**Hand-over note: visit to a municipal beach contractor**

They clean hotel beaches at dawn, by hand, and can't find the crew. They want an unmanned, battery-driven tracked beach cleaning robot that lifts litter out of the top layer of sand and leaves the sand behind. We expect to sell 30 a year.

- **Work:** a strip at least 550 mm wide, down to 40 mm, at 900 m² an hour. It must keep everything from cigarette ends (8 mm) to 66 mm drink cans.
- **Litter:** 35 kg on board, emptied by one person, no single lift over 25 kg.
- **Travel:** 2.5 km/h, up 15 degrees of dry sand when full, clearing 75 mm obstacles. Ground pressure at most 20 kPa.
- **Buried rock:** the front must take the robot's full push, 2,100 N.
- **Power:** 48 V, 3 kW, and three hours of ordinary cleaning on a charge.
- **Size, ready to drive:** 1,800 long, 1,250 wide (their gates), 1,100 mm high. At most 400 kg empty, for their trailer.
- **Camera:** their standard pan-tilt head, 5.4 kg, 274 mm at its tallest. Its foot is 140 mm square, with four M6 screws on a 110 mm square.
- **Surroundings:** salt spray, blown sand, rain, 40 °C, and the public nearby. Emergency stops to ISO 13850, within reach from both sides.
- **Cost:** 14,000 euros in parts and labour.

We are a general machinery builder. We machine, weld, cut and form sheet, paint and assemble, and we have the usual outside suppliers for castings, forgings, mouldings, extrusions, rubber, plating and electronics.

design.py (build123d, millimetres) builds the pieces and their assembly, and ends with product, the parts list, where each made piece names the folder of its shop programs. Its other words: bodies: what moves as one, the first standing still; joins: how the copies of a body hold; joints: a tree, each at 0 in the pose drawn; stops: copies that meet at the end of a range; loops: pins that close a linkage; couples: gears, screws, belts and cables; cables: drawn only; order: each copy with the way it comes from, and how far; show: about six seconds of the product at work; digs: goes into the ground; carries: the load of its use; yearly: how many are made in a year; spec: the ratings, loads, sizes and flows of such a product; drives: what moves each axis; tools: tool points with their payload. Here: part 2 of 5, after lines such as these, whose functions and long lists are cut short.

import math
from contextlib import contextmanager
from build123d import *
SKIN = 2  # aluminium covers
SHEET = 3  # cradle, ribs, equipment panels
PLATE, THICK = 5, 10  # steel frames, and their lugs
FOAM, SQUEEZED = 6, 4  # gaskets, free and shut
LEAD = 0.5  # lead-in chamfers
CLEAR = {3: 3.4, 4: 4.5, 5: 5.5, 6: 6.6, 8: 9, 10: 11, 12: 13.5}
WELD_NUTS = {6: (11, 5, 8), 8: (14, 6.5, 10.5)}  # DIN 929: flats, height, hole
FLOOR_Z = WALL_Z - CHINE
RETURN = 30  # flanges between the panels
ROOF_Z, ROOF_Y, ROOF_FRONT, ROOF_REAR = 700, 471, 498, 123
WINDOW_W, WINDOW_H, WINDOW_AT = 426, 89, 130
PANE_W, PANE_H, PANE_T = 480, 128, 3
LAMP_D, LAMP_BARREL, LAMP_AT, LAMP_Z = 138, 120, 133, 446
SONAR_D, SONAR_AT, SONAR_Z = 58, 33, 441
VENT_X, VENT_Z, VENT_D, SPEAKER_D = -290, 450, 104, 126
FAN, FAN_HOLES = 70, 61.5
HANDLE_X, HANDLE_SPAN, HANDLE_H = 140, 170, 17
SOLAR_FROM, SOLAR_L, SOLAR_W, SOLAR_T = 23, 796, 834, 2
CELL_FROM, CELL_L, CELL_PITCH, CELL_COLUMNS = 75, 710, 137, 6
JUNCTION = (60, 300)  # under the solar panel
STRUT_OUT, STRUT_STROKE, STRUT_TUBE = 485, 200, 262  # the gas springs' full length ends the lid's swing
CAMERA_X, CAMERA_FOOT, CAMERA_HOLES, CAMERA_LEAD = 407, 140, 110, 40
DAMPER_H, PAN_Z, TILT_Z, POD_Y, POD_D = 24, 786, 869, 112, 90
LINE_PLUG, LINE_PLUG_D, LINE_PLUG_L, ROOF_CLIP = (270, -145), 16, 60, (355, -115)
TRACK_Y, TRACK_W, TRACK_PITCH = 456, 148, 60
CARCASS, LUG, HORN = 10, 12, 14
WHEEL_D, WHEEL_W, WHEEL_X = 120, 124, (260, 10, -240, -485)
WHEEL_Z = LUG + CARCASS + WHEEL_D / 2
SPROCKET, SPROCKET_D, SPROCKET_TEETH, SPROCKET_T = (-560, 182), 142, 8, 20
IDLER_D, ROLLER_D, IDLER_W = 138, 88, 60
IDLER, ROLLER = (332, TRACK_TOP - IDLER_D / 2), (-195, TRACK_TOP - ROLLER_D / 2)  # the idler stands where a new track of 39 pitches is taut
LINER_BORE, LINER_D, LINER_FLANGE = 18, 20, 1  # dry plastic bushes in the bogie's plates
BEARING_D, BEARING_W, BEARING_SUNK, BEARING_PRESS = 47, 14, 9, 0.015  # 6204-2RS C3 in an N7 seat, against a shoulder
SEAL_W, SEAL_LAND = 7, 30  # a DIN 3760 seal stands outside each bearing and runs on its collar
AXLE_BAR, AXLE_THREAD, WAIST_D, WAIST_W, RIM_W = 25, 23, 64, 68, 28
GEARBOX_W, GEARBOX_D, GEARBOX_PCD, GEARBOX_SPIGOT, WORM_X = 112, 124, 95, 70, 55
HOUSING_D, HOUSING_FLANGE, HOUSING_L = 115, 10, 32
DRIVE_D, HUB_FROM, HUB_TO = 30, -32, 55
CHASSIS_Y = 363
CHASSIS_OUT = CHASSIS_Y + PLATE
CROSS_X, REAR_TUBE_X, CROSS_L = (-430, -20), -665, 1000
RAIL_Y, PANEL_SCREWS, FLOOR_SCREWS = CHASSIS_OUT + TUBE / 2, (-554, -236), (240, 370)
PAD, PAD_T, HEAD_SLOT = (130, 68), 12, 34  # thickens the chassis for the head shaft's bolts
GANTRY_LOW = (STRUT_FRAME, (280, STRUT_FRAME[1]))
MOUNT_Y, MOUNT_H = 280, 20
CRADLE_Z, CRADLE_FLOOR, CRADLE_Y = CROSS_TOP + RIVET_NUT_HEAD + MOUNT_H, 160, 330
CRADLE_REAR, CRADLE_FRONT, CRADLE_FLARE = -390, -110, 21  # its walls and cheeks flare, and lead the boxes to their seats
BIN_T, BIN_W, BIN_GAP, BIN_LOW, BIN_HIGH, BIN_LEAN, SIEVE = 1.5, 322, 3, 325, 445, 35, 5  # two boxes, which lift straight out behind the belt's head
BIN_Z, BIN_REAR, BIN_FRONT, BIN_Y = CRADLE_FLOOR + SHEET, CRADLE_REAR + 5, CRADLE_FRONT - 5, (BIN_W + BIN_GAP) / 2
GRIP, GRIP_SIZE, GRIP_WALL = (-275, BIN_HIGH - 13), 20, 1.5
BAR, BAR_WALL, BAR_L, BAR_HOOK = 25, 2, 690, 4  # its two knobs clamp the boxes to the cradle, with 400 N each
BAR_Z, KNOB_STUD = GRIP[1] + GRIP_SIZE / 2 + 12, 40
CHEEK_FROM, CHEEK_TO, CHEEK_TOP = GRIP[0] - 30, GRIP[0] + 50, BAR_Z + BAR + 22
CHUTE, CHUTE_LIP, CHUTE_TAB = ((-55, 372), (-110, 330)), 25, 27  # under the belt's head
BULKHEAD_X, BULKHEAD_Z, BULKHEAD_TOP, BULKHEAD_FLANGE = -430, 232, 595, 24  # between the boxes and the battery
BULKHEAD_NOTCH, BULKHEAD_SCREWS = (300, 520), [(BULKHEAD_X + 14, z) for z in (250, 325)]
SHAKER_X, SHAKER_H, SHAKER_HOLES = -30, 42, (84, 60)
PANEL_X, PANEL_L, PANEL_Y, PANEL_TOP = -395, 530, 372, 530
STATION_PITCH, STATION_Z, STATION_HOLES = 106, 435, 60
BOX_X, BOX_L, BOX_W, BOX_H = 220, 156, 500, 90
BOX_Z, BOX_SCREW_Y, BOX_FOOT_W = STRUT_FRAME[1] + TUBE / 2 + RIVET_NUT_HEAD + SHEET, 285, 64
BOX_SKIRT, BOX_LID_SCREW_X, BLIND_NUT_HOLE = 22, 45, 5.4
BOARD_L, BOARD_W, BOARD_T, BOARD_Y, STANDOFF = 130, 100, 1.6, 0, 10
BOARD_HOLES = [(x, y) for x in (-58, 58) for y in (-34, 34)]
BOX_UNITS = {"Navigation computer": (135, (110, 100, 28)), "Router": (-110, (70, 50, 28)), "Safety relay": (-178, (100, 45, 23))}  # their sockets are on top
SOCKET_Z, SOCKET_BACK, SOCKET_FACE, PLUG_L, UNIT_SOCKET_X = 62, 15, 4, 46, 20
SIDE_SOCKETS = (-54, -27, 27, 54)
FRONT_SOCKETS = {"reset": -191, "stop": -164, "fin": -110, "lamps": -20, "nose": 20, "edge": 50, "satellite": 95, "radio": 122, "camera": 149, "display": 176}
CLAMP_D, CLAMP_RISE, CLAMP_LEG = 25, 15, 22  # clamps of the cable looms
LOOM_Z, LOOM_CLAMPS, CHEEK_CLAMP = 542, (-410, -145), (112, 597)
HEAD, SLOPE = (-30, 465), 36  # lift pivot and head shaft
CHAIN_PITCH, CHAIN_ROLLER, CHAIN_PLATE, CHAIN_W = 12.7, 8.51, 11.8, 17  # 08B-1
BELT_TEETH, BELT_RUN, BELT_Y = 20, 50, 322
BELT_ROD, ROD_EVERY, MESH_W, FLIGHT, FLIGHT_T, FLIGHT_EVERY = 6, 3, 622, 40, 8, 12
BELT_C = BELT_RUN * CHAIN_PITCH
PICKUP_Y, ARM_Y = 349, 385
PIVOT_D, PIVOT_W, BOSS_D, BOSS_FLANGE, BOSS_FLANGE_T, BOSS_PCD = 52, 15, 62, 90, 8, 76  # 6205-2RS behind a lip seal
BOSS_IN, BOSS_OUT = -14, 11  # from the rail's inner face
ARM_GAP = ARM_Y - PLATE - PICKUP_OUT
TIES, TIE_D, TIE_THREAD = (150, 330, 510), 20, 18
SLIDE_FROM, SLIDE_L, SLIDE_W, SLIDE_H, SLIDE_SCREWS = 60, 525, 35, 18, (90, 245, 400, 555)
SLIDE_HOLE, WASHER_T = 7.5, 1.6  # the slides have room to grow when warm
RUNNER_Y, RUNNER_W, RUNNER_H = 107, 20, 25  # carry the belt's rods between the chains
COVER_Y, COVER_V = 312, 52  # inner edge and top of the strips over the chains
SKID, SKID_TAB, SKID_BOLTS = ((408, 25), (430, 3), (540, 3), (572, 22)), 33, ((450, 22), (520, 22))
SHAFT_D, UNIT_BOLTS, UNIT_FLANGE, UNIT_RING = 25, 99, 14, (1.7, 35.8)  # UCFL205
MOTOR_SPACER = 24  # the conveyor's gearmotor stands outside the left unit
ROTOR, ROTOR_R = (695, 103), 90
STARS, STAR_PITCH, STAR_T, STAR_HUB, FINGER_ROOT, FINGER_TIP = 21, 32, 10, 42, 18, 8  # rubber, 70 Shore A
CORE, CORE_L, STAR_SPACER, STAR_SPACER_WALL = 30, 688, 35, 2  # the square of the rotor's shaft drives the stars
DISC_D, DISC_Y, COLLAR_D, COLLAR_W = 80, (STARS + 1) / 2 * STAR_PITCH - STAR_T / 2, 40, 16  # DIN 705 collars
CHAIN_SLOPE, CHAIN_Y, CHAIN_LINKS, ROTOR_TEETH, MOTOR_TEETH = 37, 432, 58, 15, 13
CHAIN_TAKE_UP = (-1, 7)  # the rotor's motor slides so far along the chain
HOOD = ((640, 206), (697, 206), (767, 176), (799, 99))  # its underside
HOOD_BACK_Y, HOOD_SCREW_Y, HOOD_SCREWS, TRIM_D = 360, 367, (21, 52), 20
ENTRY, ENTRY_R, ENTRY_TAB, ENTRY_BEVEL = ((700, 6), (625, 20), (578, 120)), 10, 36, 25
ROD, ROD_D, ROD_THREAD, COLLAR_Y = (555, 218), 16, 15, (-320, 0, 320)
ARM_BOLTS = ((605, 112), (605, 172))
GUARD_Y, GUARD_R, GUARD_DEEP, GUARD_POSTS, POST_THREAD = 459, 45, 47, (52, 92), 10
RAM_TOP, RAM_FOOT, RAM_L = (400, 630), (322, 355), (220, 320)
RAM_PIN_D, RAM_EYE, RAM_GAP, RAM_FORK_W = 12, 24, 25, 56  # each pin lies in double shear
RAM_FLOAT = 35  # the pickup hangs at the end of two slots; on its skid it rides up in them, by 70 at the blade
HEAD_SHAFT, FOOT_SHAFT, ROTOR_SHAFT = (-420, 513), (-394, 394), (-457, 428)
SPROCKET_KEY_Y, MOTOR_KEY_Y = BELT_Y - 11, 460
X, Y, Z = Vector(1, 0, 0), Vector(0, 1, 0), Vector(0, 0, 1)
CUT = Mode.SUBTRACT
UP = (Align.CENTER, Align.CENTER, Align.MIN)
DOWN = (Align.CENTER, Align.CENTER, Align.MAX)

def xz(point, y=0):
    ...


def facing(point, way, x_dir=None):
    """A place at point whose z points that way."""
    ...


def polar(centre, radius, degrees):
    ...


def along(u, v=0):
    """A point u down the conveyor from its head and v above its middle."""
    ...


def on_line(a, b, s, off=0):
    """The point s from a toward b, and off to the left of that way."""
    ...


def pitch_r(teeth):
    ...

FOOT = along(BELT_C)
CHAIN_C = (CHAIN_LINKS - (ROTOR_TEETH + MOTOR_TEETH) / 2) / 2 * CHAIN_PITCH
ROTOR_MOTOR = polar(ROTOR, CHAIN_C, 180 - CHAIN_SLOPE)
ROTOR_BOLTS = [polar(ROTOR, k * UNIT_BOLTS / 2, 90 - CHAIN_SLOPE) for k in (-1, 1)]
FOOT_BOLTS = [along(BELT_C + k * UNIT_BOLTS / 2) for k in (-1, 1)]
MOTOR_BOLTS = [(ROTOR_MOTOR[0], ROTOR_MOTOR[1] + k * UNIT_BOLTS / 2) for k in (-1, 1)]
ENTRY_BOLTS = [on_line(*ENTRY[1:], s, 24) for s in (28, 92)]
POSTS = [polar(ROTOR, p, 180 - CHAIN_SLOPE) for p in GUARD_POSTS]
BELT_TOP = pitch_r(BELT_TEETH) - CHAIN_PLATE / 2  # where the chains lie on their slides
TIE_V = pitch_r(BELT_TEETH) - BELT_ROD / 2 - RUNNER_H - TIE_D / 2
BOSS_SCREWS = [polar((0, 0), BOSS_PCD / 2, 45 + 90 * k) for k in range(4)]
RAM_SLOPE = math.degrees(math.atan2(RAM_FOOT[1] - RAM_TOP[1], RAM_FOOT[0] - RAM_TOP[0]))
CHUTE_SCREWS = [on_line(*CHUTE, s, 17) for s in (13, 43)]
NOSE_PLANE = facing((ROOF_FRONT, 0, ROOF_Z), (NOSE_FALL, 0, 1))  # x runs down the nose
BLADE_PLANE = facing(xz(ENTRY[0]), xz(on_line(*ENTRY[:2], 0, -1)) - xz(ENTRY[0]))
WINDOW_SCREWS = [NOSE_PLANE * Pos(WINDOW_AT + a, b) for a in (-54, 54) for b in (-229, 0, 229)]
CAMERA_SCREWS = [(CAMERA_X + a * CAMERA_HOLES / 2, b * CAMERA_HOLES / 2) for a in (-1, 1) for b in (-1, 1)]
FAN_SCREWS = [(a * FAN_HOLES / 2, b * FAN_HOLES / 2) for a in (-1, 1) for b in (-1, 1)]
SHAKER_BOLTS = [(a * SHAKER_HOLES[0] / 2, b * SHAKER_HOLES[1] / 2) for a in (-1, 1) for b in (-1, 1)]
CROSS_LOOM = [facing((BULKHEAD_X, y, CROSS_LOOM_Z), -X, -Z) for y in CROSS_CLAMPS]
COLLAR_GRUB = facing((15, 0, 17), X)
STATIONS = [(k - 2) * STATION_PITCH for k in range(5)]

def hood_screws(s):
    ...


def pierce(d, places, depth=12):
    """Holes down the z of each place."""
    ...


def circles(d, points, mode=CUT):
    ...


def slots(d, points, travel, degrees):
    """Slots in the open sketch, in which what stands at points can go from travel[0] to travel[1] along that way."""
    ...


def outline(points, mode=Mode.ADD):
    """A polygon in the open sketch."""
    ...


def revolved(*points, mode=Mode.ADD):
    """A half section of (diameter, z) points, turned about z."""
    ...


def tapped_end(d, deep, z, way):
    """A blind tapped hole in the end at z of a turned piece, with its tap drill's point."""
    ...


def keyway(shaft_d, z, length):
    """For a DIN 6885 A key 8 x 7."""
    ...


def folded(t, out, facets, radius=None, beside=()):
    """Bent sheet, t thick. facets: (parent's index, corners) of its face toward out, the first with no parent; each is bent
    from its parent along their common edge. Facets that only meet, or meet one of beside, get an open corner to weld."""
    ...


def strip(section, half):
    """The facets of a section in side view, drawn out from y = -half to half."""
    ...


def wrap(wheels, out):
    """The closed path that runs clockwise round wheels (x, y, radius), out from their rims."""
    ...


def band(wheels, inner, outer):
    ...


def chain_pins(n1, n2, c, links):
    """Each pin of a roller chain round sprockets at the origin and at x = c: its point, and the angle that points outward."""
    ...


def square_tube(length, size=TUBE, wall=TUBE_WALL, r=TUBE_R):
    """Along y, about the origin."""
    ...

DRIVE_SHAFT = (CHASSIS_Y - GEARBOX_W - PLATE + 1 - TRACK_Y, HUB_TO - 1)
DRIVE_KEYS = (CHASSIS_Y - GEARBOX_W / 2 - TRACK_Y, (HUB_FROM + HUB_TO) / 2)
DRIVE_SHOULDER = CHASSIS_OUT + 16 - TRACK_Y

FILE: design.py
def make_drive_shaft():
    (a, b), d = DRIVE_SHAFT, DRIVE_D - 0.01
    with BuildPart() as shaft:
        revolved((0, a), (28, a), (d, a + 1), (d, DRIVE_SHOULDER), (34, DRIVE_SHOULDER), (35, DRIVE_SHOULDER + 1.5), (35, HUB_FROM), (d, HUB_FROM), (d, b - 1), (28, b), (0, b))
        tapped_end(12, AXLE_THREAD, a, 1)
        tapped_end(12, AXLE_THREAD, b, -1)
        for z in DRIVE_KEYS:
            keyway(DRIVE_D, z, 50)
    return shaft.part


def make_bearing_housing():  # takes a 6206 and a 35 x 52 x 7 lip seal
    with BuildPart() as housing:
        revolved((63, 0), (HOUSING_D, 0), (HOUSING_D, HOUSING_FLANGE), (74, HOUSING_FLANGE), (74, HOUSING_L - 1), (72, HOUSING_L), (53, HOUSING_L),
                 (52, HOUSING_L - 1), (52, HOUSING_L - 8), (46, HOUSING_L - 8), (46, 16), (61.97, 16), (61.97, LEAD))
        pierce(CLEAR[8], [Pos(*polar((0, 0), GEARBOX_PCD / 2, 45 + 90 * k), HOUSING_FLANGE) for k in range(4)])
    return housing.part


def make_end_washer():
    with BuildPart() as washer:
        with BuildSketch():
            Circle(42 / 2)
            Circle(13 / 2, mode=CUT)
        extrude(amount=PLATE)
    return washer.part


# ---- Pickup
def make_pickup_rail():
    with BuildPart() as rail:
        with BuildSketch():
            outline([along(-52, 40), along(-52, -28), along(-28, -52), along(30, -52), along(70, -42), along(BELT_C - 130, -42), (425, 6), (620, 6), (622, 190), (572, 238),
                     (535, 240), (490, 332), (362, 385), (295, 385), along(230, 80), along(-12, 80)])
            fillet(vertices(), 10)
            slots(40, [FOOT], (-6, 6), -SLOPE)  # the foot shaft slides to tension the belt
            slots(CLEAR[12], FOOT_BOLTS, (-6, 6), -SLOPE)
            slots(34, [ROTOR_MOTOR], CHAIN_TAKE_UP, 180 - CHAIN_SLOPE)
            slots(CLEAR[10], MOTOR_BOLTS, CHAIN_TAKE_UP, 180 - CHAIN_SLOPE)
            slots(RAM_PIN_D + 0.2, [RAM_FOOT], (0, RAM_FLOAT), RAM_SLOPE)
            circles(BOSS_D + 0.2, [HEAD])
            circles(CLEAR[6], [(HEAD[0] + a, HEAD[1] + b) for a, b in BOSS_SCREWS])
            circles(ROD_D + 0.5, [ROD])
            circles(CLEAR[10], [along(u, TIE_V) for u in TIES])
            circles(CLEAR[8], [*ENTRY_BOLTS, *ARM_BOLTS, *SKID_BOLTS])
            circles(CLEAR[6], [along(u, BELT_TOP - SLIDE_H / 2) for u in SLIDE_SCREWS])
        extrude(amount=PLATE)
    return rail.part


def make_ram_fork():
    """Welded inside the rail, over its slot; drawn with the slot along y."""
    half, deep = RAM_FORK_W / 2, RAM_GAP + PLATE
    with BuildPart() as fork:
        add(Pos(0, RAM_FLOAT / 2) * folded(PLATE, -X, strip([(-half, 0), (-half, deep), (half, deep), (half, 0)], RAM_FLOAT / 2 + 19)))
        with BuildSketch(Plane((0, RAM_FLOAT / 2, deep))):
            SlotCenterToCenter(RAM_FLOAT, RAM_PIN_D + 0.2, rotation=90)
        extrude(amount=-PLATE, mode=CUT)
    return fork.part


def make_chain_cover():
    """Welded inside the rail, over the belt's chain, from the chute to the entry plate's top edge; drawn about its own middle."""
    end = math.dist(*ENTRY[1:]) + 1.5 + SHEET
    section = [along(-48, COVER_V - 26.5), along(-21.5, COVER_V), along(675, COVER_V), on_line(*ENTRY[1:], end)]
    with BuildPart() as cover:
        add(folded(SHEET, Z, strip(section, (PICKUP_Y - COVER_Y) / 2)))
    return cover.part


def make_skid():  # under the belt's foot
    (a, z), (b, _) = SKID[1:3]
    tabs = [(1, [(a, s * PICKUP_Y, z), (b, s * PICKUP_Y, z), (b - 6, s * PICKUP_Y, z + SKID_TAB), (a + 6, s * PICKUP_Y, z + SKID_TAB)]) for s in (-1, 1)]
    with BuildPart() as skid:
        add(folded(SHEET, -Z, strip(SKID, PICKUP_Y) + tabs))
        pierce(WELD_NUTS[8][2], [facing(xz(p, s * PICKUP_Y), s * Y) for s in (-1, 1) for p in SKID_BOLTS], SHEET + 1)
    return skid.part


def make_pivot_boss():
    seat, seal, bore = BOSS_OUT - PIVOT_W, BOSS_IN + SEAL_W, PIVOT_D - BEARING_PRESS
    with BuildPart() as boss:
        revolved((PIVOT_D + 1, BOSS_IN), (BOSS_D - 1, BOSS_IN), (BOSS_D, BOSS_IN + LEAD), (BOSS_D, -BOSS_FLANGE_T), (BOSS_FLANGE, -BOSS_FLANGE_T), (BOSS_FLANGE, 0), (BOSS_D, 0),
                 (BOSS_D, BOSS_OUT - LEAD), (BOSS_D - 1, BOSS_OUT), (PIVOT_D + 1, BOSS_OUT), (bore, BOSS_OUT - LEAD), (bore, seat), (45, seat), (45, seal), (PIVOT_D, seal), (PIVOT_D, BOSS_IN + LEAD))
        pierce(6, [Pos(*p) for p in BOSS_SCREWS], BOSS_FLANGE_T)
    return boss.part


def spacer(bore, d, length):
    with BuildPart() as part:
        revolved((bore, 0), (d - 1, 0), (d, LEAD), (d, length - LEAD), (d - 1, length), (bore, length))
    return part.part


def make_pivot_spacer():  # takes the pickup's side thrust from its bearing to the flange unit's ring
    return spacer(SHAFT_D + 0.2, 31, CHASSIS_OUT + PAD_T + UNIT_RING[0] - PICKUP_Y - BOSS_OUT)


def make_motor_spacer():
    return spacer(CLEAR[12], 25, MOTOR_SPACER)


def bar(d, a, b):
    """Bright bar along z with chamfered ends, in the open part."""
    revolved((0, a), (d - 2, a), (d, a + 1), (d, b - 1), (d - 2, b), (0, b))


def make_tie_bar():
    with BuildPart() as tie:
        bar(TIE_D, -PICKUP_Y, PICKUP_Y)
        for s in (-1, 1):
            tapped_end(10, TIE_THREAD, s * PICKUP_Y, -s)
        pierce(SLIDE_HOLE, [facing((TIE_D / 2, 0, s * RUNNER_Y), X) for s in (-1, 1)], TIE_D + 1)
    return tie.part


def make_cross_rod():
    end = ARM_Y - PLATE
    with BuildPart() as rod:
        bar(ROD_D, -end, end)
        for s in (-1, 1):
            tapped_end(8, ROD_THREAD, s * end, -s)
    return rod.part


def make_rod_collar():
    with BuildPart() as part:
        revolved((ROD_D + 1.1, 0), (42, 0), (44, 1), (44, 8), (30, 8), (30, ARM_GAP - 1), (28, ARM_GAP), (ROD_D + 0.1, ARM_GAP), (ROD_D + 0.1, LEAD))
        pierce(6, [COLLAR_GRUB], 12)
    return part.part


def make_arm_spacer():
    return spacer(CLEAR[8], 20, ARM_GAP)


def keyed_shaft(ends, keys):
    with BuildPart() as shaft:
        bar(SHAFT_D, *ends)
        for z, length in keys:
            keyway(SHAFT_D, z, length)
    return shaft.part


HEAD_KEYS = [(-SPROCKET_KEY_Y, 20), (SPROCKET_KEY_Y, 20), (MOTOR_KEY_Y, 50)]
ROTOR_KEYS = [(-CHAIN_Y - 11, 20)]


def make_head_shaft():
    return keyed_shaft(HEAD_SHAFT, HEAD_KEYS)


def make_foot_shaft():
    return keyed_shaft(FOOT_SHAFT, HEAD_KEYS[:2])


def make_rotor_shaft():  # square bar with turned ends
    with BuildPart() as shaft:
        add(keyed_shaft(ROTOR_SHAFT, ROTOR_KEYS))
        Box(CORE, CORE, CORE_L)
    return shaft.part


def make_belt_slide():
    with BuildPart() as slide:
        with BuildSketch(Plane.YZ):
            Rectangle(SLIDE_H, SLIDE_W, align=(Align.CENTER, Align.MAX))
        extrude(amount=SLIDE_L / 2, both=True)
        pierce(SLIDE_HOLE, [Pos(u - SLIDE_FROM - SLIDE_L / 2, 0, 0) for u in SLIDE_SCREWS], SLIDE_W + 1)
    return slide.part


RUNNER_HOLES = [Pos(u - SLIDE_FROM - SLIDE_L / 2, 0, RUNNER_H) for u in TIES]


def make_belt_runner():
    with BuildPart() as runner:
        Box(SLIDE_L, RUNNER_W, RUNNER_H, align=UP)
        pierce(6, RUNNER_HOLES, RUNNER_H)
    return runner.part


def make_rotor_disc():  # keeps twine off the bearing
    with BuildPart() as disc:
        with BuildSketch():
            Circle(DISC_D / 2)
            Circle(SHAFT_D / 2 + 0.15, mode=CUT)
        extrude(amount=SHEET)
    return disc.part


def make_star_spacer():
    with BuildPart() as tube:
        with BuildSketch():
            Rectangle(STAR_SPACER, STAR_SPACER)
            Rectangle(STAR_SPACER - 2 * STAR_SPACER_WALL, STAR_SPACER - 2 * STAR_SPACER_WALL, mode=CUT)
        extrude(amount=(STAR_PITCH - STAR_T) / 2, both=True)
    return tube.part


def make_finger_star():
    """Its fingers fold back over a stone; between them 73 is free from the hub to the blade, for cans and bottles."""
    root, tip = STAR_HUB / 2 - 1, ROTOR_R - FINGER_TIP / 2
    with BuildPart() as star:
        with BuildSketch():
            Rectangle(STAR_HUB, STAR_HUB)
            with PolarLocations(0, 4, 45):
                outline([(root, -FINGER_ROOT / 2), (tip, -FINGER_TIP / 2), (tip, FINGER_TIP / 2), (root, FINGER_ROOT / 2)])
            fillet(vertices().filter_by(lambda v: Vector(v).length < STAR_HUB), 6)
            with PolarLocations(tip, 4, 45):
                Circle(FINGER_TIP / 2)
            Rectangle(CORE, CORE, mode=CUT)
        extrude(amount=STAR_T / 2, both=True)
    return star.part


def make_entry_plate():
    """Drawn with its blade in the plane z = 0 and its edge at x = 0."""
    own = lambda p, y: (BLADE_PLANE.inverse() * Pos(xz(p, y))).position
    tab = [*ENTRY[1:], on_line(*ENTRY[1:], math.dist(*ENTRY[1:]), ENTRY_TAB), on_line(*ENTRY[1:], 10, ENTRY_TAB)]
    face = lambda a, b: [own(a, -PICKUP_Y), own(b, -PICKUP_Y), own(b, PICKUP_Y), own(a, PICKUP_Y)]
    with BuildPart() as plate:
        add(folded(PLATE, Z, [(None, face(*ENTRY[:2])), (0, face(*ENTRY[1:])), *[(1, [own(p, s * PICKUP_Y) for p in tab]) for s in (-1, 1)]], ENTRY_R))
        pierce(CLEAR[8], [facing(own(p, s * PICKUP_Y), s * Y) for s in (-1, 1) for p in ENTRY_BOLTS], PLATE + 1)
        with BuildSketch(Plane.XZ):  # the ground edge
            outline([(0, 1 - PLATE), (0, 1), (-PLATE / math.tan(math.radians(ENTRY_BEVEL)), 1)])
        extrude(amount=PICKUP_Y + 1, both=True, mode=CUT)
    return plate.part


def side_arm(s):
    low = on_line(HOOD[3], HOOD[2], 18)
    edge = [(537, 206), (541, 233), (570, 234), (612, 202), on_line(*HOOD[1:3], 5, -20), on_line(*HOOD[1:3], 5), HOOD[2], low, on_line(HOOD[3], HOOD[2], 18, 20),
            (778, 62), (715, 36), (655, 36), (588, 102), (586, 165)]
    y, inner = s * ARM_Y, s * (ARM_Y - RETURN)
    with BuildPart() as arm:
        add(folded(PLATE, s * Y, [(None, [xz(p, y) for p in edge]), *[(0, [xz(a, y), xz(b, y), xz(b, inner), xz(a, inner)]) for a, b in (edge[5:7], edge[6:8])]]))
        at = lambda points: [facing(xz(p, y), s * Y) for p in points]
        pierce(40, at([ROTOR]), PLATE + 1)
        pierce(CLEAR[12], at(ROTOR_BOLTS), PLATE + 1)
        pierce(CLEAR[8], at([ROD, *ARM_BOLTS]), PLATE + 1)
        pierce(5.5, at([polar(ROTOR, 72, a) for a in (10, 30, 78, 98)]), PLATE + 1)
        pierce(5, hood_screws(s), 8)
        if s < 0:
            pierce(8.2, at(POSTS), PLATE + 1)
    return arm.part


def make_right_arm():
    return side_arm(-1)


def make_left_arm():
    return side_arm(1)


def make_hood():
    with BuildPart() as hood:
        add(folded(SKIN, -Z, strip(HOOD, ARM_Y)))
        for s in (-1, 1):  # the back lip is narrower
            with BuildSketch(Plane.XZ.offset(-s * HOOD_BACK_Y)):
                outline([on_line(*HOOD[1:3], 4, 10), on_line(*HOOD[1:3], 4, -10), (HOOD[0][0] - 1, HOOD[0][1] - 10), (HOOD[0][0] - 1, HOOD[0][1] + 10)])
            extrude(amount=-s * RETURN, mode=CUT)
        pierce(CLEAR[5], hood_screws(-1) + hood_screws(1), 3)
    return hood.part


def make_guard_plate():
    r = GUARD_R
    with BuildPart() as plate:
        with BuildSketch():
            outline([(0, -r), (0, r), (-101, r), (-111, r - 10), (-111, -12), (-224, -20), (-237, -33), (-237, -r)])
            Circle(r)
            circles(CLEAR[5], [(-p, 0) for p in GUARD_POSTS])
        extrude(amount=SKIN)
    return plate.part


def make_guard_band():
    r = GUARD_R
    with BuildPart() as strap:
        with BuildSketch():
            with BuildLine():
                for k in (r, r - SKIN):
                    ThreePointArc((0, k), (k, 0), (0, -k))
                for s, length in ((1, 101), (-1, 230)):  # the lower leg stiffens the guard's tail
                    Polyline((0, s * r), (-length, s * r), (-length, s * (r - SKIN)), (0, s * (r - SKIN)))
            make_face()
        extrude(amount=-GUARD_DEEP)
    return strap.part


def make_guard_post():
    length = GUARD_Y - ARM_Y
    with BuildPart() as post:
        revolved((0, -PLATE), (7, -PLATE), (8, LEAD - PLATE), (8, 0), (12, 0), (12, length - LEAD), (11, length), (0, length))
        tapped_end(5, POST_THREAD, length, -1)
    return post.part


# ---- Litter box and electrics
def make_cradle():
    top, y = CRADLE_Z + SHEET, CRADLE_Y
    rear, front, floor = CRADLE_REAR, CRADLE_FRONT, CRADLE_FLOOR
    facets = strip([(rear, floor), (front, floor)], y)
    for x, rim, end in ((rear, rear - CRADLE_FLARE, CROSS_X[0] - 16), (front, front + CRADLE_FLARE, SHAKER_X + 55)):
        facets.append((0, [(x, -y, floor), (x, y, floor), (rim, y - 25, CRADLE_Z), (rim, 25 - y, CRADLE_Z)]))
        facets.append((len(facets) - 1, [(rim, y - 25, CRADLE_Z), (rim, 25 - y, CRADLE_Z), (end, 25 - y, CRADLE_Z), (end, y - 25, CRADLE_Z)]))
    cheek = [(CHEEK_TO, CHEEK_TOP), (CHEEK_FROM, CHEEK_TOP), (CHEEK_FROM, floor + 70), (rear + 30, floor + 25), (rear, floor), (front, floor), (front - 30, floor + 25), (CHEEK_TO, floor + 70)]
    for s in (-1, 1):
        facets.append((0, [xz(p, s * y) for p in cheek]))
        facets.append((len(facets) - 1, [*[xz(p, s * y) for p in cheek[:2]], *[(x, s * (y + 13), CHEEK_TOP + CRADLE_FLARE) for x in (CHEEK_FROM, CHEEK_TO)]]))
    with BuildPart() as cradle:
        add(folded(SHEET, -Z, facets))
        with BuildSketch(Plane.XY.offset(floor)):
            with Locations(*[((rear + front) / 2, s * BIN_Y) for s in (-1, 1)]):
                RectangleRounded(front - rear - 50, BIN_W - 50, 20)
        extrude(amount=SHEET, mode=CUT)
        with BuildSketch(Plane.XZ):  # a hook in each cheek for the hold-down bar
            a, b, low, high = GRIP[0] - BAR / 2 - LEAD, GRIP[0] + BAR / 2 + LEAD, BAR_Z - BAR_HOOK - 2, BAR_Z + BAR
            outline([(CHEEK_FROM - 1, low), (b, low), (b, high), (a, high), (a, high - BAR_HOOK), (CHEEK_FROM - 1, high - BAR_HOOK)])
        extrude(amount=y + 1, both=True, mode=CUT)
        pierce(CLEAR[6], [Pos(x, s * MOUNT_Y, top) for x in CROSS_X for s in (-1, 1)])
        pierce(CLEAR[6], [Pos(SHAKER_X + a, b, top) for a, b in SHAKER_BOLTS])
    return cradle.part


BIN_SECTION = [(BIN_REAR - BIN_LEAN, BIN_HIGH), (BIN_REAR, BIN_Z), (BIN_FRONT, BIN_Z), (BIN_FRONT, BIN_LOW)]


def make_litter_box():
    up = xz(BIN_SECTION[0]) - xz(BIN_SECTION[1])
    floor, back = Plane(((BIN_REAR + BIN_FRONT) / 2, 0, BIN_Z)), Plane(xz(on_line(BIN_SECTION[1], BIN_SECTION[0], 70)), x_dir=up, z_dir=Y.cross(up))
    with BuildPart() as box:
        add(folded(BIN_T, -X, strip(BIN_SECTION, BIN_W / 2 - BIN_T)))
        for plane, rows in ((floor, 3), (back, 1)):
            with BuildSketch(plane):
                with GridLocations(80, 15, rows, 19):
                    SlotOverall(70, SIEVE)
            extrude(amount=BIN_T, mode=CUT)
    return box.part


def make_litter_box_end():
    with BuildPart() as end:
        with BuildSketch():
            outline([*BIN_SECTION, (GRIP[0] + 30, BIN_HIGH)])
            fillet(vertices().group_by(Axis.Y)[0], 2 * BIN_T)
            fillet(vertices().group_by(Axis.Y)[-1].sort_by(Axis.X)[-1], 20)
            with Locations(((BIN_REAR + BIN_FRONT) / 2, BIN_Z + 60)):
                with GridLocations(20, 1, 12, 1):
                    SlotOverall(70, SIEVE, rotation=90, mode=CUT)
        extrude(amount=BIN_T)
    return end.part


def make_box_handle():
    return square_tube(BIN_W - 2 * BIN_T, GRIP_SIZE, GRIP_WALL, 2 * GRIP_WALL)


def make_clamp_bar():
    with BuildPart() as tube:
        add(square_tube(BAR_L, BAR, BAR_WALL, 2 * BAR_WALL))
        pierce(WELD_NUTS[8][2], [Pos(0, s * BIN_Y, BAR / 2) for s in (-1, 1)], BAR + 1)
    return tube.part


def make_chute():
    tab = [*CHUTE, on_line(*CHUTE, 56, CHUTE_TAB), on_line(*CHUTE, 0, CHUTE_TAB)]
    with BuildPart() as chute:
        add(folded(SKIN, Z, strip([*CHUTE, (CHUTE[1][0], CHUTE[1][1] - CHUTE_LIP)], CHASSIS_Y) + [(0, [xz(p, s * CHASSIS_Y) for p in tab]) for s in (-1, 1)]))
        pierce(CLEAR[5], [facing(xz(p, s * CHASSIS_Y), s * Y) for s in (-1, 1) for p in CHUTE_SCREWS], SKIN + 1)
    return chute.part


def make_bulkhead():
    x, (inner, notch) = BULKHEAD_X, BULKHEAD_NOTCH
    half = [(CHASSIS_Y, BULKHEAD_Z), (CHASSIS_Y, notch - 30), (inner, notch), (inner, BULKHEAD_TOP)]  # the looms pass over its corners
    flanges = [(0, [(a, s * CHASSIS_Y, z) for a, z in ((x, BULKHEAD_Z), (x, notch - 30), (x + BULKHEAD_FLANGE, notch - 30), (x + BULKHEAD_FLANGE, BULKHEAD_Z))]) for s in (-1, 1)]
    with BuildPart() as wall:
        add(folded(SKIN, -X, [(None, [*[(x, y, z) for y, z in half], *[(x, -y, z) for y, z in half[::-1]]]), *flanges,
                              (0, strip([(x, BULKHEAD_TOP), (x - 18, BULKHEAD_TOP)], inner)[0][1])]))
        pierce(CLEAR[5], [facing(xz(p, s * CHASSIS_Y), s * Y) for s in (-1, 1) for p in BULKHEAD_SCREWS], SKIN + 1)
        pierce(CLEAR[5], [p * Pos(CLAMP_LEG, 0) for p in CROSS_LOOM], SKIN + 1)
    return wall.part


def make_equipment_panel():
    """Drawn for the left side, about its own middle; the right one is the same, turned round."""
    half, z = PANEL_L / 2, FLOOR_Z + SKIN
    with BuildPart() as panel:
        add(folded(SHEET, -Y, [(None, [(-half, 0, z), (half, 0, z), (half, 0, PANEL_TOP), (-half, 0, PANEL_TOP)]),
                               (0, [(-half, 0, z), (half, 0, z), (half, 36, z), (-half, 36, z)])]))
        pierce(CLEAR[6], [Pos(x - PANEL_X, RAIL_Y - PANEL_Y, z + SHEET) for x in PANEL_SCREWS])
        pierce(CLEAR[5], [facing((x, 0, STATION_Z + k * STATION_HOLES / 2), -Y) for x in STATIONS for k in (-1, 1)], 4)
        pierce(CLEAR[5], [facing((k * (x - PANEL_X), 0, LOOM_Z - CLAMP_LEG), -Y) for x in LOOM_CLAMPS for k in (-1, 1)], 4)
    return panel.part


def pan(t, length, width, height):
    """An open box on z = 0; a negative height hangs."""
    # Its corners are welded tight; they are drawn open, as they leave the brake
    ring = [(a * length / 2, b * width / 2) for a, b in ((-1, -1), (1, -1), (1, 1), (-1, 1))]
    walls = [(0, [(*a, 0), (*b, 0), (*b, height), (*a, height)]) for a, b in zip(ring, ring[1:] + ring[:1])]
    return folded(t, (0, 0, -height), [(None, [(*p, 0) for p in ring]), *walls])


def box_lid_screws(y):
    return [facing((x, s * y, BOX_H - 9), s * Y) for s in (-1, 1) for x in (-BOX_LID_SCREW_X, BOX_LID_SCREW_X)]


def box_unit_screws(name):
    y, size = BOX_UNITS[name]
    return [Pos(x, y + k * (size[1] / 2 + 6), STANDOFF + SKIN) for k in (-1, 1) for x in ((-22, 22) if size[1] > 60 else (k * 22,))]


SOCKETS = {(s, x): facing((x, s * BOX_W / 2, SOCKET_Z), s * Y) for s in (-1, 1) for x in SIDE_SOCKETS + (0,) * (s > 0)}
SOCKETS.update({name: facing((BOX_L / 2, y, SOCKET_Z), X) for name, y in FRONT_SOCKETS.items()})
SOCKET_KINDS = {(1, SIDE_SOCKETS[0]): "Power", (1, 0): "Power", "fin": "Antenna", "satellite": "Antenna"}  # the others carry signals and small loads
BOX_SCREWS = [Pos(p[0] - BOX_X, s * BOX_SCREW_Y) for p in GANTRY_LOW for s in (-1, 1)]
BOARD_PLACE = Pos(0, BOARD_Y, STANDOFF) * Rot(0, 0, 90)
STANDOFFS = [BOARD_PLACE * Pos(*p, -STANDOFF) for p in BOARD_HOLES] + [p * Pos(0, 0, -STANDOFF - SKIN) for name in BOX_UNITS for p in box_unit_screws(name)]


def make_electronics_box():  # every hole is shut by a blind standoff, a blind nut or a sealed socket
    with BuildPart() as box:
        add(pan(SKIN, BOX_L, BOX_W, BOX_H))
        pierce(4.2, [p * Pos(0, 0, SKIN) for p in STANDOFFS], 3)
        pierce(BLIND_NUT_HOLE, box_lid_screws(BOX_W / 2), 3)
        pierce(16.3, SOCKETS.values(), 3)
    return box.part


def make_box_foot():
    with BuildPart() as foot:
        with BuildSketch():
            with Locations((0, BOX_SCREW_Y + 12 - BOX_FOOT_W / 2)):
                RectangleRounded(BOX_L - 12, BOX_FOOT_W, 6)
            circles(CLEAR[6], [p.position for p in BOX_SCREWS if p.position.Y > 0])
        extrude(amount=SHEET)
    return foot.part


BOX_LID = Pos(0, 0, BOX_H + SQUEEZED + SKIN)


def make_box_lid():
    with BuildPart() as lid:
        add(pan(SKIN, BOX_L + 2 * SKIN + 0.4, BOX_W + 2 * SKIN + 0.4, -BOX_SKIRT))
        pierce(CLEAR[4], [BOX_LID.inverse() * p for p in box_lid_screws(BOX_W / 2 + SKIN + 0.2)], 3)
    return lid.part

def make_box_gasket():  # drawn free: the box's rim sinks a third into it
    with BuildPart() as gasket:
        with BuildSketch():
            RectangleRounded(BOX_L, BOX_W, 2)
            RectangleRounded(BOX_L - 24, BOX_W - 24, 4, mode=CUT)
        extrude(amount=FOAM)
    return gasket.part


def make_controller_board():
    with BuildPart() as board:
        with BuildSketch():
            Rectangle(BOARD_L, BOARD_W)
            circles(3.2, BOARD_HOLES)
        extrude(amount=BOARD_T)
    return board.part


# ---- Bought: drive parts
TRACK_WHEELS = [(*SPROCKET, SPROCKET_D / 2), (*IDLER, IDLER_D / 2), (WHEEL_X[0], WHEEL_Z, WHEEL_D / 2), (WHEEL_X[-1], WHEEL_Z, WHEEL_D / 2)]
TRACK_LINKS = round(wrap(TRACK_WHEELS, CARCASS / 2).length / TRACK_PITCH)


def make_track():
    """Drawn in side view, about its middle plane."""
    path = wrap(TRACK_WHEELS, CARCASS / 2)
    links = lambda phase: [Location(Plane(path.position_at(f), x_dir=path.tangent_at(f), z_dir=Z)) for f in ((k + phase) / TRACK_LINKS for k in range(TRACK_LINKS))]
    top, low = CARCASS / 2 + LUG, -CARCASS / 2 - HORN
    with BuildPart() as track:
        extrude(band(TRACK_WHEELS, 0, CARCASS), amount=TRACK_W / 2, both=True)
        for s in (-1, 1):  # staggered lugs, and the horns that guide it
            with BuildSketch(Plane.XY.offset(s * 13)):
                with Locations(*links(0.5 + s * 0.17)):
                    outline([(-15, 1), (15, 1), (9, top - 0.01), (-9, top - 0.01)])
            extrude(amount=s * (TRACK_W / 2 - 13))
            with BuildSketch(Plane.XY.offset(s * 17)):
                with Locations(*links(0.5)):
                    outline([(-13, -2), (13, -2), (6, low), (-6, low)])
            extrude(amount=s * 14)
        with BuildSketch():  # windows for the sprocket's teeth
            with Locations(*links(0)):
                Rectangle(32, 3 * CARCASS)
        extrude(amount=12, both=True, mode=CUT)
    return track.part


def make_track_gearmotor():
    """Worm gearbox with a hollow shaft along z, and an upright motor with its brake."""
    half = GEARBOX_W / 2
    with BuildPart() as case:
        Cylinder(GEARBOX_D / 2, GEARBOX_W)
        Cylinder(GEARBOX_SPIGOT / 2, GEARBOX_W + 2 * PLATE)
        with Locations(facing((WORM_X, 0, 0), Y)):
            revolved((0, -62), (70, -62), (76, -56), (76, 66), (110, 74), (110, 86), (104, 86), (104, 226), (96, 226), (96, 266), (88, 272), (0, 272))
        with Locations((WORM_X - 56, 190, 0)):  # terminal box
            Box(24, 50, 50)
        Cylinder(45.2 / 2, 2 * GEARBOX_W, mode=CUT)
        for s in (-1, 1):
            pierce(8, [facing((*polar((0, 0), GEARBOX_PCD / 2, 45 + 90 * k), s * half), s * Z) for k in range(4)], 18)
    return case.part


def hollow_shaft(outside, bore, a, b):
    with BuildPart() as shaft:
        revolved((bore, a), (outside, a), (outside, b), (bore, b))
        with Locations((0, 0, a)):
            Box(bore / 2 + 3.3, 8, b - a, align=(Align.MIN, Align.CENTER, Align.MIN), mode=CUT)
    return shaft.part


def make_track_gearmotor_output():
    return hollow_shaft(45, DRIVE_D, -GEARBOX_W / 2 - PLATE, GEARBOX_W / 2 + PLATE)


WORM_MOTOR = (-40, -49)  # the motor's axis in a small gearmotor


def worm_gearmotor(motor_l, hole):
    """An oval flange on z = 0, the gearbox behind it and the motor toward +x."""
    with BuildPart() as case:
        extrude(Face(wrap([(-UNIT_BOLTS / 2, 0, 13), (0, 0, 37), (UNIT_BOLTS / 2, 0, 13), (0, 0, 37)], 0)), amount=12, dir=-Z)
        Cylinder(38, 84, align=DOWN)
        with Locations(facing((0, *WORM_MOTOR), X)):
            revolved((0, -46), (42, -46), (50, -38), (50, 62), (76, 62), (76, 58 + motor_l), (68, 62 + motor_l), (0, 62 + motor_l))
        Cylinder(38.2 / 2, 200, mode=CUT)
        pierce(hole, [Pos(k * UNIT_BOLTS / 2, 0) for k in (-1, 1)], 12)
    return case.part


def make_conveyor_gearmotor():
    return worm_gearmotor(125, 13)


OUTPUT_GRUB = facing((0, 19, -90), Y)


def make_conveyor_gearmotor_output():
    with BuildPart() as shaft:
        add(hollow_shaft(38, SHAFT_D, -96, -1))
        pierce(6, [OUTPUT_GRUB], 8)
    return shaft.part


def make_rotor_gearmotor():
    return worm_gearmotor(140, 10)


def make_rotor_gearmotor_output():
    tooth = CHAIN_Y - PICKUP_Y
    with BuildPart() as shaft:
        revolved((0, -84), (38, -84), (38, -1), (25, -1), (25, tooth - 3.6), (20, tooth - 3.6), (20, tooth + 23), (19, tooth + 24), (0, tooth + 24))
        with Locations((9.5, 0, tooth + 11)):  # its 6 x 6 key
            Box(6, 6, 20)
    return shaft.part


def chain_sprocket(teeth, bore, hub, key, key_top):
    """08B-1, teeth about z = 0, hub toward +z; a gap, the keyway and the set screw lie toward +x."""
    r, seat = pitch_r(teeth), CHAIN_ROLLER / 2 + 0.06
    with BuildPart() as sprocket:
        with BuildSketch():
            Circle(r + 2.6)
            with PolarLocations(r, teeth):
                Circle(seat, mode=CUT)
                outline([(-0.4 * seat, -0.917 * seat), (5, -1.6 * seat), (5, 1.6 * seat), (-0.4 * seat, 0.917 * seat)], CUT)
        extrude(amount=3.6, both=True)
        Cylinder(hub / 2, 24.4, align=UP)
        Cylinder(bore / 2, 60, mode=CUT)
        Box(key_top, key, 60, align=(Align.MIN, Align.CENTER, Align.CENTER), mode=CUT)
        pierce(6, [facing((hub / 2, 0, 14), X)], hub / 2 - bore / 2)
    return sprocket.part


def make_belt_sprocket():
    return chain_sprocket(BELT_TEETH, SHAFT_D, 45, 8, 15.8)


def make_rotor_sprocket():
    return chain_sprocket(ROTOR_TEETH, SHAFT_D, 45, 8, 15.8)


def make_motor_sprocket():
    return chain_sprocket(MOTOR_TEETH, 20, 37, 6, 12.8)


CHAIN_PINS = chain_pins(MOTOR_TEETH, ROTOR_TEETH, CHAIN_C, CHAIN_LINKS)
BELT_PINS = chain_pins(BELT_TEETH, BELT_TEETH, BELT_C, 2 * BELT_RUN + BELT_TEETH)


def make_rotor_chain():
    pins = [p for p, _ in CHAIN_PINS]
    with BuildPart() as chain:
        with BuildSketch(Plane.XY.offset(3.9), Plane.XY.offset(-7.2)):
            add(band([(0, 0, pitch_r(MOTOR_TEETH)), (CHAIN_C, 0, pitch_r(ROTOR_TEETH))], -4, 3.5))
            circles(CHAIN_PLATE, pins, Mode.ADD)
        extrude(amount=3.3)
        with Locations(*pins):
            Cylinder(CHAIN_ROLLER / 2, 7.8)
            Cylinder(2.2, CHAIN_W)
    return chain.part


def make_sieve_belt():
    """Two 08B chains with a rod through every third pin, wire mesh on the rods and a rubber flight on every fourth rod."""
    wheels = [(x, 0, pitch_r(BELT_TEETH)) for x in (0, BELT_C)]
    with BuildPart() as belt:
        with BuildSketch(*[Plane.XY.offset(s * BELT_Y + z) for s in (-1, 1) for z in (3.9, -7.2)]):
            add(band(wheels, -CHAIN_PLATE / 2, CHAIN_PLATE / 2))
        extrude(amount=3.3)
        with Locations(*[(*p, s * BELT_Y) for p, _ in BELT_PINS for s in (-1, 1)]):
            Cylinder(CHAIN_ROLLER / 2, 7.8)
        with Locations(*[p for p, _ in BELT_PINS[::ROD_EVERY]]):
            Cylinder(BELT_ROD / 2, 2 * BELT_Y - 8)
        extrude(band(wheels, BELT_ROD / 2 - 1, BELT_ROD / 2 + 1), amount=MESH_W / 2, both=True)
        with Locations(*[Location((*p, 0), (0, 0, turn)) for p, turn in BELT_PINS[::FLIGHT_EVERY]]):
            Box(FLIGHT, FLIGHT_T, MESH_W - 2, align=(Align.MIN, Align.CENTER, Align.CENTER))
    return belt.part


NIPPLE = facing((0, 28, 21), Y)


def make_flange_unit():  # UCFL205
    with BuildPart() as housing:
        extrude(Face(wrap([(-UNIT_BOLTS / 2, 0, 15.5), (0, 0, 34), (UNIT_BOLTS / 2, 0, 15.5), (0, 0, 34)], 0)), amount=UNIT_FLANGE, dir=Z)
        revolved((0, UNIT_FLANGE), (64, UNIT_FLANGE), (62, 27), (52, 27), (52, 24), (0, 24))
        with Locations(NIPPLE):
            Cylinder(3, 10, align=UP)
        Cylinder(33.8 / 2, 60, mode=CUT)
        pierce(16, [Pos(k * UNIT_BOLTS / 2, 0, UNIT_FLANGE) for k in (-1, 1)], UNIT_FLANGE)
    return housing.part


def make_grease_cap():
    return solid_of((6, 5), (9, 5), (9, 11), (7, 13), (0, 13), (0, 10), (6, 10))


def ring(bore, outside, z0, z1):
    with BuildPart() as part:
        revolved((bore, z0), (outside, z0), (outside, z1), (bore, z1))
    return part.part


RING_GRUBS = [facing((*polar((0, 0), 33.7 / 2, a), 31.5), (*polar((0, 0), 1, a), 0)) for a in (90, 210)]


def make_flange_unit_ring():
    with BuildPart() as part:
        add(ring(SHAFT_D, 33.7, *UNIT_RING))
        pierce(6, RING_GRUBS, 6)
    return part.part


def make_wheel_bearing_inner():
    return ring(20, 28.6, 0, BEARING_W)


def make_wheel_bearing_outer():
    return ring(28.7, BEARING_D, 0, BEARING_W)


def make_drive_bearing_inner():
    return ring(DRIVE_D, 45.1, 0, 16)


def make_drive_bearing_outer():
    return ring(45.2, 62, 0, 16)


def make_pivot_bearing_inner():
    return ring(SHAFT_D, 33.6, 0, PIVOT_W)


def make_pivot_bearing_outer():
    return ring(33.7, PIVOT_D, 0, PIVOT_W)


def make_bogie_liner():
    return solid_of((LINER_BORE, -LINER_FLANGE), (26, -LINER_FLANGE), (26, 0), (LINER_D, 0), (LINER_D, PLATE - 0.8), (LINER_D - 0.9, PLATE), (LINER_BORE, PLATE))


SHAFT_COLLAR_GRUB = facing((COLLAR_D / 2, 0, COLLAR_W / 2), X)


def make_shaft_collar():
    with BuildPart() as part:
        add(spacer(SHAFT_D, COLLAR_D, COLLAR_W))
        pierce(8, [SHAFT_COLLAR_GRUB], 10)
    return part.part


def lip_seal(bore, outside):
    """Its closed face is at the top."""
    with BuildPart() as seal:
        revolved((outside, 0), (outside, SEAL_W), (bore + 3, SEAL_W), (bore, 3), (bore, 2), (bore + 4, 2), (bore + 6, 5), (outside - 3, 5), (outside - 3, 0))
    return seal.part


def parallel_key(length):
    with BuildPart() as key:
        with BuildSketch():
            SlotOverall(length, 8)
        extrude(amount=7)
    return key.part


def make_short_key():
    return parallel_key(20)


def make_long_key():
    return parallel_key(50)


def eye(z, d, hole, width):
    """An eye with its pin along y, in the open part."""
    with Locations(facing((0, 0, z), Y)):
        Cylinder(d / 2, width)
        Cylinder(hole / 2, 2 * width, mode=CUT)


def make_lift_actuator():
    with BuildPart() as case:
        with BuildSketch(Plane.XY.offset(24)):
            with Locations((-23, 0)):
                RectangleRounded(94, 48, 18)
        extrude(amount=36)
        Box(22, RAM_EYE, 24, align=UP)
        eye(0, 28, RAM_PIN_D + 0.2, RAM_EYE)
        revolved((0, 60), (38, 60), (38, RAM_L[0] - 40), (22.1, RAM_L[0] - 40), (22.1, 62), (0, 62))
        with Locations((-46, 0, 60)):
            Cylinder(23, 80, align=UP)
    return case.part


def make_lift_actuator_rod():
    with BuildPart() as rod:
        Cylinder(11, 155, align=DOWN)
        eye(0, 28, RAM_PIN_D + 0.2, RAM_EYE)
    return rod.part


def make_gas_spring():
    with BuildPart() as tube:
        revolved((0, 5), (9, 5), (9, 20), (18, 20), (18, STRUT_TUBE), (8.1, STRUT_TUBE), (8.1, 240), (15.1, 240), (15.1, 24), (0, 24))
        eye(0, 16, 8.1, 10)
    return tube.part


def make_gas_spring_rod():
    with BuildPart() as rod:
        piston = 240 - STRUT_OUT
        revolved((0, 0), (8, 0), (8, piston), (15, piston), (15, piston - 10), (0, piston - 10))
        eye(0, 16, 8.1, 10)
    return rod.part


def make_locking_gas_spring_rod():
    """At full length its tube springs aside, in front of the cylinder, and props the lid until a hand presses it back."""
    end = STRUT_TUBE - STRUT_OUT + 2
    with BuildPart() as rod:
        add(make_gas_spring_rod())
        revolved((8, -14), (22, -14), (22, end), (19, end), (19, -18), (8, -18))
    return rod.part


def make_shaker():
    with BuildPart() as case:
        with BuildSketch():
            RectangleRounded(SHAKER_HOLES[0] + 18, SHAKER_HOLES[1] + 20, 6)
            circles(CLEAR[6], SHAKER_BOLTS)
        extrude(amount=6)
        Box(36, 70, SHAKER_H / 2, align=UP)
        with Locations(facing((0, 0, SHAKER_H), Y)):
            revolved((0, -80), (60, -80), (68, -74), (68, -45), (70, -45), (70, 45), (68, 45), (68, 74), (60, 80), (0, 80))
            revolved((0, -76), (60, -76), (60, -48), (10.1, -48), (10.1, 48), (60, 48), (60, 76), (0, 76), mode=CUT)
            Cylinder(1.5, 170, mode=CUT)  # breathers
    return case.part


def make_shaker_rotor():
    with BuildPart() as rotor:
        with Locations((0, 0, -62), (0, 0, 62)):  # the unbalance weights: 6.2 kg mm
            Cylinder(29, 26)
        with Locations((0, 36, 0)):
            Box(60, 60, 160, mode=CUT)
        Cylinder(5, 150)
    return rotor.part


def make_rubber_mount():
    with BuildPart() as mount:
        revolved((0, -18), (6, -18), (6, 0), (25, 0), (25, MOUNT_H), (6, MOUNT_H), (6, MOUNT_H - 8), (0, MOUNT_H - 8))
    return mount.part


# ---- Bought: camera head, drawn looking along +x
def make_camera_damper():
    with BuildPart() as damper:
        with BuildSketch(Plane.XY, Plane.XY.offset(DAMPER_H - 3)):
            RectangleRounded(CAMERA_FOOT, CAMERA_FOOT, 12)
        extrude(amount=3)
        with BuildSketch():
            RectangleRounded(CAMERA_HOLES + 14, CAMERA_HOLES + 14, 7)
        extrude(amount=DAMPER_H)
        pierce(CLEAR[6], [Pos(x - CAMERA_X, y, DAMPER_H) for x, y in CAMERA_SCREWS], DAMPER_H)
        pierce(30, [Pos(CAMERA_LEAD, 0, DAMPER_H)], DAMPER_H)
    return damper.part


def make_camera_base():
    top = PAN_Z - ROOF_Z - DAMPER_H
    with BuildPart() as base:
        with BuildSketch():
            RectangleRounded(CAMERA_FOOT, CAMERA_FOOT, 12)
            circles(CLEAR[6], [(x - CAMERA_X, y) for x, y in CAMERA_SCREWS])
        extrude(amount=7)
        revolved((0, 7), (139, 7), (133, 12), (127, top - 1), (80.1, top - 1), (80.1, top - 30), (0, top - 30))
        with Locations((65, 0, top - 9)):  # breather
            Box(6, 12, 2, mode=CUT)
    return base.part


def make_camera_yoke():
    rise = TILT_Z - PAN_Z
    neck = [(124, 1), (120, 14), (102, 50), (98, rise)]
    with BuildPart() as yoke:
        revolved((0, -30), (80, -30), (80, 1), *neck, (0, rise))
        with Locations(facing((0, 0, rise), Y)):
            revolved((0, -64), (100, -64), (106, -60), (110, 0), (106, 60), (100, 64), (0, 64))
            Cylinder(15.05, 140, mode=CUT)
        with BuildSketch(Plane.XZ):  # the seam between its halves
            with Locations((0, 1)):
                Rectangle(2 * neck[0][0], 2 * rise, align=(Align.CENTER, Align.MIN))
            outline([(s * (d / 2 - 2), z) for s in (-1, 1) for d, z in neck[::s]], CUT)
            circles(106, [(0, rise)])
        extrude(amount=1, both=True, mode=CUT)
        for x, z in ((s * x, z) for s in (-1, 1) for x, z in (polar((0, rise), 52, 35), (54, 26))):  # the screws that hold the halves together lie in scallops
            with Locations(facing((x, -10, z), -Y), facing((x, 10, z), Y)):
                Cylinder(4.5, 60, align=UP, mode=CUT)
            with Locations(facing((x, -10, z), -Y)):
                Cylinder(3.2, 4, align=UP)
    return yoke.part


POD_FACE = 74


def make_camera_pods():
    """Both pods on their axle, each under its sun shield."""
    r = POD_D / 2
    with BuildPart() as pods:
        with Locations(facing((0, 0, 0), Y)):
            revolved((0, -80), (56, -80), (56, -64.1), (30, -64.1), (30, 64.1), (56, 64.1), (56, 80), (0, 80))
        for s in (-1, 1):
            with Locations(facing((0, s * POD_Y, 0), X)):
                revolved((0, -84), (POD_D - 8, -84), (POD_D, -78), (POD_D, POD_FACE - 2), (POD_D - 4, POD_FACE), (0, POD_FACE))
            with BuildSketch(Plane.YZ.offset(-92)):
                shield = [(-30, r - 4), (-14, r + 6), (20, r + 6), (r + 6, 20), (r + 6, -26), (r + 4, -26), (r + 4, 19), (19, r + 4), (-13.5, r + 4), (-29, r - 5.7)]
                outline([(s * (POD_Y + a), b) for a, b in shield])
            extrude(amount=178)
            with Locations(*[facing((x, s * (POD_Y + r - 2), 0), s * Y) for x in (-48, 42)]):
                Cylinder(4, 9, align=UP)
            with Locations(*[facing((POD_FACE, s * POD_Y + a, b), X) for a, b in (polar((0, 0), 39, 30 + 60 * k) for k in range(6))]):
                Cylinder(2, 3, mode=CUT)
        pierce(6, [facing((POD_FACE, -POD_Y, 33), X)], 2)  # light sensor
    return pods.part


def make_camera_lens():
    with BuildPart() as lens:
        revolved((0, 0), (44, 0), (44, 2), (30, 2), (26, 0.8), (0, 0.8))
    return lens.part


def make_camera_wiper():
    with BuildPart() as wiper:
        with BuildSketch():
            SlotArc(Edge.make_three_point_arc(*[polar((0, 0), 33, a) for a in (215, 255, 295)]), 6)
        extrude(amount=4)
    return wiper.part


def make_camera_lamps():
    with BuildPart() as lamps:
        Cylinder(35, 3, align=UP)
        with Locations((0, 0, 3), *[(*polar((0, 0), 24, 90 + 360 * k / 7), 3) for k in range(7)]):
            Cone(3, 8.5, 2.5, align=DOWN, mode=CUT)
    return lamps.part


# ---- Bought: fittings, each with its panel on z = 0
def solid_of(*points):
    with BuildPart() as part:
        revolved(*points)
    return part.part


def make_headlamp():
    return solid_of((0, -58), (80, -58), (LAMP_BARREL, -30), (LAMP_BARREL, 0), (LAMP_D, 0), (LAMP_D, 5), (LAMP_D - 10, 10), (104, 10), (104, 7), (78, 7), (76, 10), (64, 10), (44, 4), (0, 4))


def make_headlamp_ring():
    return solid_of((80, 7), (102, 7), (102, 10), (98, 12), (84, 12), (80, 10))


def make_headlamp_lens():
    with BuildPart() as lens:
        with Locations((0, 0, -8)):
            Sphere(24)
        split(bisect_by=Plane.XY.offset(4))
    return lens.part


def make_lamp_nut():
    return ring(LAMP_BARREL, LAMP_BARREL + 12, 0, 8)


def make_sonar():
    with BuildPart() as sonar:
        revolved((0, -40), (30, -40), (30, 0), (SONAR_D, 0), (SONAR_D, 4), (SONAR_D - 6, 7), (0, 7))
        with BuildSketch(Plane((0, 2, 7))):  # its window
            RectangleRounded(40, 22, 3)
        extrude(amount=-1, mode=CUT)
        with Locations((0, -17, 7)):  # teach button
            Cylinder(3, 1, align=UP)
    return sonar.part


def make_hood_lip():
    """A contact edge of rubber, slit to push on the hood's rim."""
    with BuildPart() as trim:
        with BuildSketch():
            Circle(TRIM_D / 2)
            Rectangle(TRIM_D, SKIN, align=(Align.MAX, Align.CENTER), mode=CUT)
        extrude(amount=ARM_Y, both=True)
    return trim.part


def make_stop_button():
    return solid_of((0, -48), (21, -48), (21, -18), (22, -18), (22, 2), (29.5, 2), (29.5, 13), (0, 13))


def make_stop_head():
    return solid_of((0, 13), (20, 13), (20, 19), (40, 21), (40, 30), (34, 34), (0, 36))


def make_stop_guard():
    with BuildPart() as guard:
        revolved((22.3, 0), (52, 0), (52, 38), (47, 38), (47, 2), (22.3, 2))
        with BuildSketch(Plane.YZ):  # open below, for the hand
            outline([(-30, 8), (-6, 8), (12, 39), (-30, 39)])
        extrude(amount=30, both=True, mode=CUT)
    return guard.part


def make_button_body():
    return solid_of((0, -34), (19, -34), (19, -16), (22, -16), (22, 0), (28, 0), (28, 5), (26, 7), (20.2, 7), (20.2, 2), (0, 2))


def make_button_cap():
    return solid_of((0, 2), (20, 2), (20, 8), (17, 9), (0, 9))


def make_pilot_lamp():
    return solid_of((0, -38), (19, -38), (19, -16), (22, -16), (22, 0), (29, 0), (29, 7), (23, 11), (0, 12))


def make_isolator():
    with BuildPart() as switch:
        revolved((0, -42), (30, -42), (30, 0), (48, 0), (48, 8), (22, 10), (22, 20), (0, 20))
        with Locations((0, 0, 20)):
            Box(56, 10, 14, align=UP)
    return switch.part


def make_charging_socket():
    return solid_of((0, -36), (30, -36), (30, 0), (42, 0), (42, 4), (36, 4), (36, 18), (32, 20), (0, 20))


def make_speaker():
    with BuildPart() as speaker:
        revolved((0, -44), (56, -44), (60, -28), (100, -16), (100, 0), (SPEAKER_D, 0), (SPEAKER_D, 5), (SPEAKER_D - 12, 11), (0, 14))
        for y, length in ((0, 100), (14, 96), (-14, 96), (28, 84), (-28, 84), (42, 56), (-42, 56)):
            with Locations((0, y, 7)):
                Box(length, 6, 10, align=UP, mode=CUT)
    return speaker.part


def make_speaker_nut():
    return ring(100, 114, 0, 8)


def make_fan():
    with BuildPart() as fan:
        with BuildSketch():
            RectangleRounded(FAN, FAN, 4)
            Circle(FAN / 2 - 1.5, mode=CUT)
            Circle(15)
            circles(4, FAN_SCREWS)
        extrude(amount=25)
        with Locations(*[Rot(0, 0, k * 360 / 7) * Pos(24, 0, 12.5) * Rot(50, 0, 0) for k in range(7)]):
            Box(20.5, 16, 1.2)
    return fan.part


def make_display():
    with BuildPart() as display:
        Box(PANE_H, PANE_W, 20, align=DOWN)
        pierce(3, [Pos((NOSE_PLANE.inverse() * p).position - X * WINDOW_AT) for p in WINDOW_SCREWS], 8)
    return display.part


def make_solar_panel():
    with BuildPart() as panel:
        with BuildSketch():
            with Locations((-SOLAR_FROM - SOLAR_L / 2, 0)):
                RectangleRounded(SOLAR_L, SOLAR_W, 8)
        extrude(amount=SOLAR_T)
        with Locations((-JUNCTION[0], JUNCTION[1])):
            Cylinder(22, 16, align=DOWN)
    return panel.part


def make_solar_cells():
    with BuildPart() as cells:
        Box(CELL_L, CELL_PITCH - 3, 0.6, align=UP)
    return cells.part


def make_handle():
    half = HANDLE_SPAN / 2
    with BuildPart() as handle:
        with BuildLine() as bow:
            FilletPolyline((0, -half, 0), (0, -half, HANDLE_H), (0, half, HANDLE_H), (0, half, 0), radius=7)
        with BuildSketch(Plane((0, -half, 0))):
            Circle(3.5)
        sweep(path=bow.line)
        with Locations(facing((0, 0, HANDLE_H), Y)):
            revolved((0, -62), (10, -62), (15, -56), (15, 56), (10, 62), (0, 62))
        pierce(4, [facing((0, s * half, 0), -Z) for s in (-1, 1)], 8)
    return handle.part


def make_fin_antenna():
    with BuildPart() as fin:
        for z, middle, length, width in ((0, 74, 148, 62), (8, 72, 142, 56), (22, 56, 106, 28), (45, 30, 54, 15), (63, 12, 16, 7)):
            with BuildSketch(Plane((middle, 0, z))):
                Ellipse(length / 2, width / 2)
        loft(ruled=True)
    return fin.part


def make_satellite_antenna():
    with BuildPart() as puck:
        with BuildSketch():
            RectangleRounded(48, 39, 9)
        extrude(amount=15)
        fillet(puck.edges().group_by(Axis.Z)[-1], 6)
    return puck.part


def make_radio_pod():
    with BuildPart() as pod:
        with BuildSketch(Plane.XY.offset(10)):
            RectangleRounded(72, 56, 24)
        extrude(amount=34)
        fillet(pod.edges().filter_by(Plane.XY), 12)
        with Locations(facing((-34, 0, 30), -X)):
            Cylinder(7, 18, align=UP)
    return pod.part


def make_radio_foot():
    return solid_of((0, 0), (38, 0), (38, 3), (20, 4), (20, 10), (0, 10))


def make_grommet():
    return solid_of((14, -4), (21, -4), (23.5, -SKIN), (20, -SKIN), (20, 0), (27, 0), (25, 3), (14, 3))


def make_line_plug():
    half = LINE_PLUG_L / 2
    return solid_of((0, -half), (8, -half), (LINE_PLUG_D, 8 - half), (LINE_PLUG_D, -1), (LINE_PLUG_D - 2, 0), (LINE_PLUG_D, 1), (LINE_PLUG_D, half - 8), (8, half), (0, half))


def panel_socket():
    return solid_of((0, -SOCKET_BACK), (16, -SOCKET_BACK), (16, 0), (20, 0), (20, SOCKET_FACE), (12, SOCKET_FACE), (12, -5), (0, -5))


def cable_plug():
    return solid_of((0, -8), (12, -8), (12, 0), (20, 0), (20, 6), (19, 6), (19, PLUG_L - 10), (17, PLUG_L - 10), (17, PLUG_L), (0, PLUG_L))


def make_star_knob():  # DIN 6336
    with BuildPart() as knob:
        with BuildSketch(Plane.XY.offset(13)):
            Circle(20)
            with PolarLocations(22.4, 7):
                Circle(6, mode=CUT)
            fillet(vertices(), 2.4)
        extrude(amount=13)
        revolved((0, -KNOB_STUD), (6.5, -KNOB_STUD), (8, 0.75 - KNOB_STUD), (8, 0), (14, 0), (14, 13), (0, 13))
    return knob.part
